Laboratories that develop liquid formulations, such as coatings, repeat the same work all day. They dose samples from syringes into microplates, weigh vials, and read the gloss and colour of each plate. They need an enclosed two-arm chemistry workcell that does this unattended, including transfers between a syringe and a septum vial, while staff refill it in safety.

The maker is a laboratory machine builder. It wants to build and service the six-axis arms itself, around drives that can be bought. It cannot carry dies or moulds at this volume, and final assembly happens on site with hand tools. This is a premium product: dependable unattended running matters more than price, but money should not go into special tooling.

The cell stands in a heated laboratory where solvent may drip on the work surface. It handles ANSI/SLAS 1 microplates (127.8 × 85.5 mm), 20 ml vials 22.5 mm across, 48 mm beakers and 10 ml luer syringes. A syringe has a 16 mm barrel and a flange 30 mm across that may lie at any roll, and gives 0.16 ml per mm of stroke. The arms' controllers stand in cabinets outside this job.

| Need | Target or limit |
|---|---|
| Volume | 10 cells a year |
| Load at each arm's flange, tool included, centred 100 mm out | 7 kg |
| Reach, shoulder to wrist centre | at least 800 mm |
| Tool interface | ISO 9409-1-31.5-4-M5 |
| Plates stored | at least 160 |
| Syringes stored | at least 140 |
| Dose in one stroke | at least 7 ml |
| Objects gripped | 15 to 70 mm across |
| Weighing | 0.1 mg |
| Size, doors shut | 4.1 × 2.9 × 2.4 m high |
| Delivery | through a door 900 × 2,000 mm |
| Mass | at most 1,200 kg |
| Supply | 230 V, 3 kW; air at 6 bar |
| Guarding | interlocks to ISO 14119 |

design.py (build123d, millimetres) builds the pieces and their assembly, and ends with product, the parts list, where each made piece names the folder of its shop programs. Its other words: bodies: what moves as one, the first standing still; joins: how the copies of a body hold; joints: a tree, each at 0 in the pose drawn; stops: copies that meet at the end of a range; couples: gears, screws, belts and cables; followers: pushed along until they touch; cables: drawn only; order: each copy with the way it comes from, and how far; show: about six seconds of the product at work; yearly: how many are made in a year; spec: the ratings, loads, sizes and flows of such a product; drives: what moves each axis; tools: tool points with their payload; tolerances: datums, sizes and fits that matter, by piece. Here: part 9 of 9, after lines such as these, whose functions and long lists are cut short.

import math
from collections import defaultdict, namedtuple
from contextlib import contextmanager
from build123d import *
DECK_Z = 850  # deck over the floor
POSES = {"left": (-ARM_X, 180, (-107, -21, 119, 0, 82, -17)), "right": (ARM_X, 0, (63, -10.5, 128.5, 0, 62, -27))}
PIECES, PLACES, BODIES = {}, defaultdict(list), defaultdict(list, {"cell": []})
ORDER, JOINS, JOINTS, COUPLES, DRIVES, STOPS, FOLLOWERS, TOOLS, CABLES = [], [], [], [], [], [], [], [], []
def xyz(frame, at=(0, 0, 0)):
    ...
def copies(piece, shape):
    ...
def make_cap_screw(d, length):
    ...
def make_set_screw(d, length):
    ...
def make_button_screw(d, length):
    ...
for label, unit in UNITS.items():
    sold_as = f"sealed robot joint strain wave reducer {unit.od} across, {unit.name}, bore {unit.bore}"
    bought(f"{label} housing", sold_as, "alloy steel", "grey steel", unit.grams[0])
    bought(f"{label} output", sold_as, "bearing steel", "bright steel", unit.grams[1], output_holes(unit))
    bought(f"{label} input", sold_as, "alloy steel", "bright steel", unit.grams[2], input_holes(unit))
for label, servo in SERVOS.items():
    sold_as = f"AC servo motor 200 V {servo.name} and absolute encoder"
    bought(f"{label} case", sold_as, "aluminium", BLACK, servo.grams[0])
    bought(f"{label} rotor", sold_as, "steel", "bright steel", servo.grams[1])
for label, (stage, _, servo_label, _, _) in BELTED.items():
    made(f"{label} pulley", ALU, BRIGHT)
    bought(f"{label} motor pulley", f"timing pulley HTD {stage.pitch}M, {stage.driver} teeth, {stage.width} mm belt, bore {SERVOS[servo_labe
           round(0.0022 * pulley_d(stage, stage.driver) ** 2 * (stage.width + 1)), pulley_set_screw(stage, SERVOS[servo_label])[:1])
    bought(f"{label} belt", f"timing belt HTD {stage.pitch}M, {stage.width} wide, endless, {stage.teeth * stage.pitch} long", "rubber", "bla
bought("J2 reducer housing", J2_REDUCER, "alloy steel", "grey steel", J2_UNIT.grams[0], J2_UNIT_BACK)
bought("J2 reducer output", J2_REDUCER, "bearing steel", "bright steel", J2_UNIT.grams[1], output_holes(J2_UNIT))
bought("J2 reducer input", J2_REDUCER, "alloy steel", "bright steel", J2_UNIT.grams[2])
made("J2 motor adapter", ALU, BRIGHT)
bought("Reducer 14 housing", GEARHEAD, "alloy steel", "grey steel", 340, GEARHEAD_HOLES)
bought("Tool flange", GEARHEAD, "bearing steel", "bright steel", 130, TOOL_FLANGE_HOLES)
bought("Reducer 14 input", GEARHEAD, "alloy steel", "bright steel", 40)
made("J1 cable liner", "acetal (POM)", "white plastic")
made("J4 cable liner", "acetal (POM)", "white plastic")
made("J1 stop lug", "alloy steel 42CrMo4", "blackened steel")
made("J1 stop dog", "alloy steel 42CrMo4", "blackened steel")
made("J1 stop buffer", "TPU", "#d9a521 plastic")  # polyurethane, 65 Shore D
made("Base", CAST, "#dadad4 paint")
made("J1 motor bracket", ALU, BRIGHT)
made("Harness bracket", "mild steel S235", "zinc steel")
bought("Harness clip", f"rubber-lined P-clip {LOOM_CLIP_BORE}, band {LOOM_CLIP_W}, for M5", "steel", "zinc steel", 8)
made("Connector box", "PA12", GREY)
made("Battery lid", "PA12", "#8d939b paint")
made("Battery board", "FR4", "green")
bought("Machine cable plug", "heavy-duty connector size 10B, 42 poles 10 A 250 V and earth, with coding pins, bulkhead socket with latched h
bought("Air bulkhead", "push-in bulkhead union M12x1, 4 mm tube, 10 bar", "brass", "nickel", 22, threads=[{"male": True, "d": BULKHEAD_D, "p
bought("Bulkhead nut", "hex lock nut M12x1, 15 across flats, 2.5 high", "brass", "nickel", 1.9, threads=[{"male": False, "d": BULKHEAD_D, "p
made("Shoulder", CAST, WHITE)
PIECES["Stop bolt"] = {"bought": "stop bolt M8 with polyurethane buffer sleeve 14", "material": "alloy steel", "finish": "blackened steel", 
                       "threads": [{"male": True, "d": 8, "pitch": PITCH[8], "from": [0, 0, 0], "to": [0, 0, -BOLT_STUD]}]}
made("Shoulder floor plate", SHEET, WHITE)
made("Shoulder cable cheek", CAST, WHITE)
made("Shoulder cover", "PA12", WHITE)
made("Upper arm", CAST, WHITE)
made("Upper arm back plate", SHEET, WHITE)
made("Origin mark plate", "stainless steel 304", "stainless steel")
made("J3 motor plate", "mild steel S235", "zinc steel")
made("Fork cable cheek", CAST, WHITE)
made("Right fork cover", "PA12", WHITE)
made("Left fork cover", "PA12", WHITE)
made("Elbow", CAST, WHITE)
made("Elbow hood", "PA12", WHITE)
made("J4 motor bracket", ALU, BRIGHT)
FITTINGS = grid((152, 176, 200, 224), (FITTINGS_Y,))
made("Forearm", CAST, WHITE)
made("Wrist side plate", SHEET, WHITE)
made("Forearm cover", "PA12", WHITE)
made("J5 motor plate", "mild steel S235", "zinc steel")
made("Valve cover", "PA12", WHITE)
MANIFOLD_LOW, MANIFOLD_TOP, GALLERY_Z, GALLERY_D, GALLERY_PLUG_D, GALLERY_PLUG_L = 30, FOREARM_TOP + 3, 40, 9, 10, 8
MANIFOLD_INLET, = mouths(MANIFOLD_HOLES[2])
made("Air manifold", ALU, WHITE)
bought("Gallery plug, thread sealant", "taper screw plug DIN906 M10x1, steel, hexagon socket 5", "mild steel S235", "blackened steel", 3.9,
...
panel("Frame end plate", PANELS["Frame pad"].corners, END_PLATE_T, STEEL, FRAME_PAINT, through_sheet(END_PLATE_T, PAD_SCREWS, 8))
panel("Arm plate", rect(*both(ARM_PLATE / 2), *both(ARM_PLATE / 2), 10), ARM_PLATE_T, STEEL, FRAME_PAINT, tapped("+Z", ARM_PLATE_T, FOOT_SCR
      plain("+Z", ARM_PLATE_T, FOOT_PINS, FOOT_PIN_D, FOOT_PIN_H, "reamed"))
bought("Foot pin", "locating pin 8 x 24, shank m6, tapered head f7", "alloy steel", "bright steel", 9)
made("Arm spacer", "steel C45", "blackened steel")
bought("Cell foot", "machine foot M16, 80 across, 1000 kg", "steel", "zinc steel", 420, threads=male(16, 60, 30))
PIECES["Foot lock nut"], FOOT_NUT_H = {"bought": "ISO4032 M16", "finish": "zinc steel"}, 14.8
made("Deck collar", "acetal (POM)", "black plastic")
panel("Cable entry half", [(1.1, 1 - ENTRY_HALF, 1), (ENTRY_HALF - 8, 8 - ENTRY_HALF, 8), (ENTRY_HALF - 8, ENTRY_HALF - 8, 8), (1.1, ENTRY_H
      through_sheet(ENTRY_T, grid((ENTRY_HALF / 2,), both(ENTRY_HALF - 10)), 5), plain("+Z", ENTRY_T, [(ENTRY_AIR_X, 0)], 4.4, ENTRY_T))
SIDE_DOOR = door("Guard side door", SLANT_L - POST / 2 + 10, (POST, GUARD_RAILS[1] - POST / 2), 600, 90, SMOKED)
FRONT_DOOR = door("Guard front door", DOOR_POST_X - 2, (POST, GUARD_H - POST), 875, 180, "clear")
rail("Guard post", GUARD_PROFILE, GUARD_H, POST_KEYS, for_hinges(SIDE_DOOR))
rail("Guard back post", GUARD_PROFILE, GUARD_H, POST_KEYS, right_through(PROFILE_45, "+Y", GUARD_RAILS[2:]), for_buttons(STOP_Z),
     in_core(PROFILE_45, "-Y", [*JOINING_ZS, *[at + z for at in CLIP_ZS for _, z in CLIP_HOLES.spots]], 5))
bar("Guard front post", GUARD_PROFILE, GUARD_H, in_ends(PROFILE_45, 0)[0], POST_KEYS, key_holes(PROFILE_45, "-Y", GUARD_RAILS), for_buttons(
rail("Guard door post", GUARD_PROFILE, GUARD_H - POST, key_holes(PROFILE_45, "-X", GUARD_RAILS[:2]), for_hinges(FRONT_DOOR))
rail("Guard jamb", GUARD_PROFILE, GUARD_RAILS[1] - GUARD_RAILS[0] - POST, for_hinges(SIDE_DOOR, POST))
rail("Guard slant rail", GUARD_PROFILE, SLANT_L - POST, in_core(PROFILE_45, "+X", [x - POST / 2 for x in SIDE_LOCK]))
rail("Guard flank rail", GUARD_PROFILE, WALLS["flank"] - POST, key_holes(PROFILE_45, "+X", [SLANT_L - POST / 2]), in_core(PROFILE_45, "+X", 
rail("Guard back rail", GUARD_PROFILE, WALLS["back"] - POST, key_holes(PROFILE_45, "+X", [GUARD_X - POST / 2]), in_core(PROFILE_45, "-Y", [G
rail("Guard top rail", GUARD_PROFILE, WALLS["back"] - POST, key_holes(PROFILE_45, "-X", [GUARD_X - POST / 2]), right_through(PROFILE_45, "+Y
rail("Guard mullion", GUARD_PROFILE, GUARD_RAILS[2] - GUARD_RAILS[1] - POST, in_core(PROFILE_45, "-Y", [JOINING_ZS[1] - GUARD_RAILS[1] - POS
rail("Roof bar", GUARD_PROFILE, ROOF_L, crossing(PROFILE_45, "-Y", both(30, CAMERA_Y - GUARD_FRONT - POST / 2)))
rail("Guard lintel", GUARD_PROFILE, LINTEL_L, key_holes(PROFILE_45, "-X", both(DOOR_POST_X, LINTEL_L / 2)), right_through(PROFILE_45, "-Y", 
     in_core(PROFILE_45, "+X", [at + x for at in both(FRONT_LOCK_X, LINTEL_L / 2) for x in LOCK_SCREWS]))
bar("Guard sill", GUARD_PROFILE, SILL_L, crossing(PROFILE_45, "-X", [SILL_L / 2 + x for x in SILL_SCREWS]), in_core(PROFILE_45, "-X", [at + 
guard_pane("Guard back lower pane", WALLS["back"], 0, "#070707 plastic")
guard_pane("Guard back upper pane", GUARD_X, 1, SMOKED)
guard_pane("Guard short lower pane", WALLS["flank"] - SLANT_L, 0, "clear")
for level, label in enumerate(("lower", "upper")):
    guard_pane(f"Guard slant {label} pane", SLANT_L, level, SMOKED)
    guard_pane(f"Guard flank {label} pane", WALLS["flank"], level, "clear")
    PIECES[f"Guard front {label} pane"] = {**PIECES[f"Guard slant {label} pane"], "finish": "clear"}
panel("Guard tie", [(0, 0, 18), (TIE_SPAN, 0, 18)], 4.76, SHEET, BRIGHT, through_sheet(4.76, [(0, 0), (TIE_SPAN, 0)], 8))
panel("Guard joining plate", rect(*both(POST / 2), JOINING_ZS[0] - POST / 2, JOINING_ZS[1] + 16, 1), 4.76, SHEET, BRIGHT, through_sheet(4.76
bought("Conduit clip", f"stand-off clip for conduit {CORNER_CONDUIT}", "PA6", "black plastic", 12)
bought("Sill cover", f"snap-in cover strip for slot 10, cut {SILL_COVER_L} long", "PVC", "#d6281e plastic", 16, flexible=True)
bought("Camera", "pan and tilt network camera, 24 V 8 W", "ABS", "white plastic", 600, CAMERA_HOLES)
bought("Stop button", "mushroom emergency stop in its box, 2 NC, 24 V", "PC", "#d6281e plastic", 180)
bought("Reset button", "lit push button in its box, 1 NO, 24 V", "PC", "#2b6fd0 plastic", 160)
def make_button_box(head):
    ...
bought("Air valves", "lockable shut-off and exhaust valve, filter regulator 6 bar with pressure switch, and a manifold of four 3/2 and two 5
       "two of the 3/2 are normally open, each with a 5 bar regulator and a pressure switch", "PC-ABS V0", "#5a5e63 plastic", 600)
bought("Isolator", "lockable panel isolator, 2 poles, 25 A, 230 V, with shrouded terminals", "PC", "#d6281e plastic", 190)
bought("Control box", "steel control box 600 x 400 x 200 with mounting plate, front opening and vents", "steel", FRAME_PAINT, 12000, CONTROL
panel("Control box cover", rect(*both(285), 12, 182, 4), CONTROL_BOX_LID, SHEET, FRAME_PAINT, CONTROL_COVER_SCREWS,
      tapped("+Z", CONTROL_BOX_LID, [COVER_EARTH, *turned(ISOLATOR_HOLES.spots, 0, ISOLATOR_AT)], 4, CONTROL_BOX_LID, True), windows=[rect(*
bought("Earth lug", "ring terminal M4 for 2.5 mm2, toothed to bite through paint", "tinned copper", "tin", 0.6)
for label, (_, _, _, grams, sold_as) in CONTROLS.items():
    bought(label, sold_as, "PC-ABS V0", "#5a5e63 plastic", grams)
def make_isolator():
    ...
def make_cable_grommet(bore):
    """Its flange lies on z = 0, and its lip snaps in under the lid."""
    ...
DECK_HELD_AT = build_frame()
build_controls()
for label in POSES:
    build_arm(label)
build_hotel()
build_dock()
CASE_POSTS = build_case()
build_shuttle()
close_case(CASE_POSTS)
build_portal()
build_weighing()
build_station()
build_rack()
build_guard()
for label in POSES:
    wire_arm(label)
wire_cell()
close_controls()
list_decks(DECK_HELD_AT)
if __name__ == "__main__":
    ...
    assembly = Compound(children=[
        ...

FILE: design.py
        *copies("Door hinge 180 moving leaf", make_door_hinge_moving_leaf()),  # Door hinge 180 moving leaf
        *copies("Guard front door", make_panel(PANELS["Guard front door"])),  # Guard front door
        *copies("Guard front door rail", make_bar(BARS["Guard front door rail"])),  # Guard front door rail
        *copies("Guard front door hinge stile", make_bar(BARS["Guard front door hinge stile"])),  # Guard front door hinge stile
        *copies("Guard front door handle stile", make_bar(BARS["Guard front door handle stile"])),  # Guard front door handle stile
        *copies("Stop button", make_button_box(40)),  # Stop button
        *copies("Reset button", make_button_box(30)),  # Reset button
        *copies("Control box lid", make_panel(PANELS["Control box lid"])),  # Control box lid
        *copies("Cable grommet 7", make_cable_grommet(7)),  # Cable grommet 7
        *copies("Cable grommet 10", make_cable_grommet(10)),  # Cable grommet 10
        *copies("Cable grommet 5", make_cable_grommet(5)),  # Cable grommet 5
        *copies("Cable grommet 14", make_cable_grommet(14)),  # Cable grommet 14
        *copies("Cable grommet 22", make_cable_grommet(22)),  # Cable grommet 22
        *copies("Control box cover", make_panel(PANELS["Control box cover"])),  # Control box cover
        *copies("Isolator", make_isolator()),  # Isolator
        *copies("Button screw M3x6, thread lock", make_button_screw(3, 6)),  # Button screw M3x6, thread lock
        *copies("Button screw M3x8, thread lock", make_button_screw(3, 8)),  # Button screw M3x8, thread lock
        *copies("Button screw M3x10, thread lock", make_button_screw(3, 10)),  # Button screw M3x10, thread lock
        *copies("Button screw M3x16, thread lock", make_button_screw(3, 16)),  # Button screw M3x16, thread lock
        *copies("Button screw M4x8", make_button_screw(4, 8)),  # Button screw M4x8
        *copies("Button screw M4x8, thread lock", make_button_screw(4, 8)),  # Button screw M4x8, thread lock
        *copies("Button screw M4x10", make_button_screw(4, 10)),  # Button screw M4x10
        *copies("Button screw M5x10", make_button_screw(5, 10)),  # Button screw M5x10
        *copies("Button screw M5x12", make_button_screw(5, 12)),  # Button screw M5x12
        *copies("Button screw M5x16", make_button_screw(5, 16)),  # Button screw M5x16
        *copies("Button screw M5x25", make_button_screw(5, 25)),  # Button screw M5x25
        *copies("Button screw M6x40", make_button_screw(6, 40)),  # Button screw M6x40
        *copies("Button screw M8x20", make_button_screw(8, 20)),  # Button screw M8x20
        *copies("Button screw M8x60", make_button_screw(8, 60)),  # Button screw M8x60
        *copies("Button screw M4x12, thread lock", make_button_screw(4, 12)),  # Button screw M4x12, thread lock
        *copies("Cap screw M3x10, 12.9, thread lock", make_cap_screw(3, 10)),  # Cap screw M3x10, 12.9, thread lock
        *copies("Cap screw M3x10, thread lock", make_cap_screw(3, 10)),  # Cap screw M3x10, thread lock
        *copies("Cap screw M3x12, 12.9, thread lock", make_cap_screw(3, 12)),  # Cap screw M3x12, 12.9, thread lock
        *copies("Cap screw M3x14, 12.9, thread lock", make_cap_screw(3, 14)),  # Cap screw M3x14, 12.9, thread lock
        *copies("Cap screw M3x18, 12.9, thread lock", make_cap_screw(3, 18)),  # Cap screw M3x18, 12.9, thread lock
        *copies("Cap screw M3x20", make_cap_screw(3, 20)),  # Cap screw M3x20
        *copies("Cap screw M3x25", make_cap_screw(3, 25)),  # Cap screw M3x25
        *copies("Cap screw M3x45, thread lock", make_cap_screw(3, 45)),  # Cap screw M3x45, thread lock
        *copies("Cap screw M4x6", make_cap_screw(4, 6)),  # Cap screw M4x6
        *copies("Cap screw M4x8, 12.9, thread lock", make_cap_screw(4, 8)),  # Cap screw M4x8, 12.9, thread lock
        *copies("Cap screw M4x10, 12.9, thread lock", make_cap_screw(4, 10)),  # Cap screw M4x10, 12.9, thread lock
        *copies("Cap screw M4x10, thread lock", make_cap_screw(4, 10)),  # Cap screw M4x10, thread lock
        *copies("Cap screw M4x12, 12.9, thread lock", make_cap_screw(4, 12)),  # Cap screw M4x12, 12.9, thread lock
        *copies("Cap screw M4x12, thread lock", make_cap_screw(4, 12)),  # Cap screw M4x12, thread lock
        *copies("Cap screw M4x14, 12.9, thread lock", make_cap_screw(4, 14)),  # Cap screw M4x14, 12.9, thread lock
        *copies("Cap screw M4x16, 12.9, thread lock", make_cap_screw(4, 16)),  # Cap screw M4x16, 12.9, thread lock
        *copies("Cap screw M4x18, 12.9, thread lock", make_cap_screw(4, 18)),  # Cap screw M4x18, 12.9, thread lock
        *copies("Cap screw M4x22, 12.9, thread lock", make_cap_screw(4, 22)),  # Cap screw M4x22, 12.9, thread lock
        *copies("Cap screw M4x30, thread lock", make_cap_screw(4, 30)),  # Cap screw M4x30, thread lock
        *copies("Cap screw M4x80", make_cap_screw(4, 80)),  # Cap screw M4x80
        *copies("Cap screw M5x12, 12.9, thread lock", make_cap_screw(5, 12)),  # Cap screw M5x12, 12.9, thread lock
        *copies("Cap screw M5x16", make_cap_screw(5, 16)),  # Cap screw M5x16
        *copies("Cap screw M5x16, 12.9, thread lock", make_cap_screw(5, 16)),  # Cap screw M5x16, 12.9, thread lock
        *copies("Cap screw M5x18, 12.9, thread lock", make_cap_screw(5, 18)),  # Cap screw M5x18, 12.9, thread lock
        *copies("Cap screw M5x20, 12.9, thread lock", make_cap_screw(5, 20)),  # Cap screw M5x20, 12.9, thread lock
        *copies("Cap screw M5x25", make_cap_screw(5, 25)),  # Cap screw M5x25
        *copies("Cap screw M5x30", make_cap_screw(5, 30)),  # Cap screw M5x30
        *copies("Cap screw M6x16, 12.9, thread lock", make_cap_screw(6, 16)),  # Cap screw M6x16, 12.9, thread lock
        *copies("Cap screw M6x18, 12.9, thread lock", make_cap_screw(6, 18)),  # Cap screw M6x18, 12.9, thread lock
        *copies("Cap screw M6x20, 12.9, thread lock", make_cap_screw(6, 20)),  # Cap screw M6x20, 12.9, thread lock
        *copies("Cap screw M6x20, thread lock", make_cap_screw(6, 20)),  # Cap screw M6x20, thread lock
        *copies("Cap screw M6x22, 12.9, thread lock", make_cap_screw(6, 22)),  # Cap screw M6x22, 12.9, thread lock
        *copies("Cap screw M6x25, 12.9, thread lock", make_cap_screw(6, 25)),  # Cap screw M6x25, 12.9, thread lock
        *copies("Cap screw M6x30", make_cap_screw(6, 30)),  # Cap screw M6x30
        *copies("Cap screw M6x35", make_cap_screw(6, 35)),  # Cap screw M6x35
        *copies("Cap screw M6x40", make_cap_screw(6, 40)),  # Cap screw M6x40
        *copies("Cap screw M6x45", make_cap_screw(6, 45)),  # Cap screw M6x45
        *copies("Cap screw M8x20", make_cap_screw(8, 20)),  # Cap screw M8x20
        *copies("Cap screw M8x30", make_cap_screw(8, 30)),  # Cap screw M8x30
        *copies("Cap screw M8x35, 12.9, thread lock", make_cap_screw(8, 35)),  # Cap screw M8x35, 12.9, thread lock
        *copies("Cap screw M3x12, thread lock", make_cap_screw(3, 12)),  # Cap screw M3x12, thread lock
        *copies("Cap screw M4x35, 12.9, thread lock", make_cap_screw(4, 35)),  # Cap screw M4x35, 12.9, thread lock
        *copies("Cap screw M4x25, 12.9, thread lock", make_cap_screw(4, 25)),  # Cap screw M4x25, 12.9, thread lock
        *copies("Cap screw M5x35", make_cap_screw(5, 35)),  # Cap screw M5x35
        *copies("Set screw M3x5, thread lock", make_set_screw(3, 5)),  # Set screw M3x5, thread lock

        *copies("Set screw M4x6, thread lock", make_set_screw(4, 6)),  # Set screw M4x6, thread lock
        *copies("Set screw M4x8, thread lock", make_set_screw(4, 8)),  # Set screw M4x8, thread lock
    ])


def taught(side, *angles):
    """An arm's J1 to J6, as moves from the pose in which it stands."""
    return {f"{side} J{k + 1}": round(angle - start, 1) for k, (angle, start) in enumerate(zip(angles, POSES[side][2]))}


OVER_RACK, AT_RACK = taught("left", -93.5, -18.8, 109.4, 44.9, 92, 87), taught("left", -77.8, -17.7, 119.9, 46.3, 72.8, 89.8)
DRAWN_OUT = taught("left", -83.2, -18.8, 116.8, 45.6, 79.6, 89.1)
OFFERING, BACKED_OFF = taught("left", -90.1, 8.7, 120.9, -90.1, 89.9, 129.6), taught("left", -81.5, 9.4, 120.1, -84.6, 96.6, 129.8)
LEFT_TUCKED, OVER_VIAL = taught("left", -40, -30, 92, 0, 92, 0), taught("left", 55.6, -3.7, 113.7, 0, 70.1, -124.4)
BESIDE, TAKING = taught("right", 87, 6.5, 119.1, 88.3, 92.4, 54.3), taught("right", 87, 8.8, 120.8, 88.1, 92.3, 50.4)
RIGHT_TUCKED, OVER_SHUTTLE, DOSING = taught("right", -100, -10, 90, 0, 95, 0), taught("right", -125, 32.5, 53.2, 0, 94.3, -35), taught("right", -124.7, 56.7, 37.6, 0, 85.7, -34.7)
OPEN, SHUT = -16, -20
READING, LIFTED = {f"{side} reader": -10 for side in AIR_SLIDES}, {f"{side} reader": 0 for side in AIR_SLIDES}
SHOW = [{"move": {"left front door": -FRONT_DOOR.swing, "right front door": -FRONT_DOOR.swing}, "seconds": 0.8},  # the doors are shut and locked
        {"move": {**OVER_RACK, "left jaw 1": OPEN, "right jaw 1": OPEN, "shuttle": SHUTTLE_TRAVEL[0], "lift": HAND_OVER, "swivel": SWIVEL_RANGE[0], "carousel": 40}, "seconds": 1},  # the shuttle goes for a plate
        {"move": {**AT_RACK, "shovel": SHUTTLE_TRAVEL[0] + NEST_X - HANDLER[0] - ON_BLADE}, "seconds": 0.8},
        {"move": {"left jaw 1": SHUT, "right plunger": -17.8}, "seconds": 0.3},  # the left arm takes a filled syringe by its tip end
        {"move": {**DRAWN_OUT, "shovel": 100}, "seconds": 0.4},
        {"move": {**OVER_RACK, "shovel": 0}, "seconds": 0.4},
        {"move": {**OFFERING, **BESIDE, "shuttle": -100, "lift": 40, "swivel": SWIVEL_RANGE[1], "station": -60}, "seconds": 0.8},
        {"move": {**TAKING, "rack": 20, "back barrel jaw": BARREL_STROKE, "front barrel jaw": BARREL_STROKE, "left clamp jaw": CLAMP_STROKE, "right clamp jaw": CLAMP_STROKE}, "seconds": 0.3},
        {"move": {"right jaw 1": SHUT, "left jaw 1": OPEN}, "seconds": 0.2},  # the right arm takes it over by flange and thumb plate
        {"move": {**BACKED_OFF, "rack": 35}, "seconds": 0.3},
        {"move": {**LEFT_TUCKED, **RIGHT_TUCKED, "shuttle": 113, "lift": 200, "station": 0, "rack": 65}, "seconds": 0.9},
        {"move": {**OVER_VIAL, **OVER_SHUTTLE, "rack": 90, "left jaw 1": JAW_TRAVEL[1]}, "seconds": 0.6},
        {"move": DOSING, "seconds": 0.4},
        {"move": {"right plunger": PUSHER_TRAVEL[1]}, "seconds": 0.4},  # and doses the plate
        {"move": {**OVER_SHUTTLE, "left plunger": -30}, "seconds": 0.3},
        {"move": {**RIGHT_TUCKED, "shuttle": PORTAL_X - NEST_X}, "seconds": 0.6},
        {"move": READING, "seconds": 0.3},  # the gloss readers come down on it
        {"move": LIFTED, "seconds": 0.3},
        {"move": {"shuttle": SHUTTLE_TRAVEL[1]}, "seconds": 0.5}]  # and it goes on to the spectrometer

# Supply, with the control box under the deck's front edge and Air valves outside it:
#   230 V, 16 A, from the mains cord through Isolator, in the box's cover, and Mains switch (breaker and 30 mA trip) to Power supply and to the contactors of Safety relay.
#   Earth: from Mains switch one wire each to the box, its lid, its cover and the frame; the servos and the arms by the earth core of their cables.
#   230 V behind the contactors: Shuttle driver and Station driver, 3.2 A peak each, with one hybrid cable (phases, brake, encoder) to each servo.
#   24 V, 20 A, from Power supply: Safety relay and Cell computer; behind the contactors, Stepper driver (3 A each: carousel, lift and its brake, swivel, shovel, rack)
#   and the valve outputs of Cell computer (0.5 A), so that a stop opens the clamps, lifts the readers and keeps them so.
#   Every axis has an absolute encoder, and knows its place when the power comes back.
#   Three stop buttons and the nine locks of the five doors are inputs of Safety relay, which drops the stations' drives, closes their brakes and opens the arms' stop circuit.
#   It frees the doors 2 s after that, and closes again only with all doors locked and Reset button, outside the guard, pressed.
#   Cell computer feeds and reads the code reader, gloss readers, reed switches, spectrometer, weigh cell, vial sensor, door probe and camera, and works Air valves.
#   Air, 6 bar: from the shop's line through Air valves to the plunger clamp (blue), through the syringe head to the barrel clamp (red), and to both ends of the portal's two air slides.
#   The shut-off valve at the inlet of Air valves lets the air out of all lines, and takes a padlock.
#   Each clamp has a 3/2 valve, and each air slide a 5/2 valve that holds its reader up when it has no current.
#   Each arm has a 3/2 valve, open when it has no current, and a 5 bar regulator: a 4 mm line goes through the deck to Air bulkhead, on in the middle of the harness through J1 and J4
#   to Air manifold, and from its four elbows to the collision sensor and the purges. Cell computer reads each line's pressure switch, and stops an arm that has no air.
#   Each arm's controller (200 V, 13 A peak for J1 and J2, 8 A for J3, 3 A for J4 to J6; 24 V for brakes and tool) stands in a cabinet of its own, and is left out.
#   Its two machine cables end at the base's plugs, 42 poles each: one has 18 phases, earth, 7 brake leads and the tool's 24 V, the other 24 encoder leads and the tool's bus.
#   The stop circuit and the network go to it from the control box. From the plugs one bundle runs to each servo and one to the tool, whose gripper and plunger drive
#   have their drivers built in; the collision sensor is an input of the controller. Battery board takes 5 V from the plugs, and its 3.6 V cell holds the six encoders at 3.3 V through a lead each.
CLAMP_AIR = {"of": "air", "bar": 6, "in": [HEAD_PORT[0], STATION_Y - STATION_W + 9, DECK_Z + HEAD_PORT[1]], "out": [HEAD_PORT[0], STATION_Y, DECK_Z + BARREL_CLAMP_Z[0] + 4], "bore": 3}  # its valve is inside Air valves
TOOL_AIR = [{"of": "air", "bar": 5, "in": xyz(frames[4] * MANIFOLD_INLET, (0, 0, -4.5)), "out": xyz(frames[4], (*FITTINGS[0], MANIFOLD_TOP - 5.5)), "bore": 2.5} for frames in ARMS.values()]  # through each Air manifold

product = {
    "name": "Two-arm chemistry workcell",
    "yearly": 10,
    "pieces": PIECES,
    "bodies": dict(BODIES),
    "joins": JOINS,
    "joints": JOINTS,
    "stops": STOPS,
    "couples": COUPLES,
    "followers": FOLLOWERS,
    "drives": DRIVES,
    "tools": TOOLS,
    "cables": CABLES,
    "order": ORDER,
    "show": SHOW,
    "tolerances": {"together": [["J1 stop ring", "J1 stop lug"]]},
    "spec": {"grams": 1100000, "volts": 230, "watts": 3000, "flows": [CLAMP_AIR, *TOOL_AIR]},
}
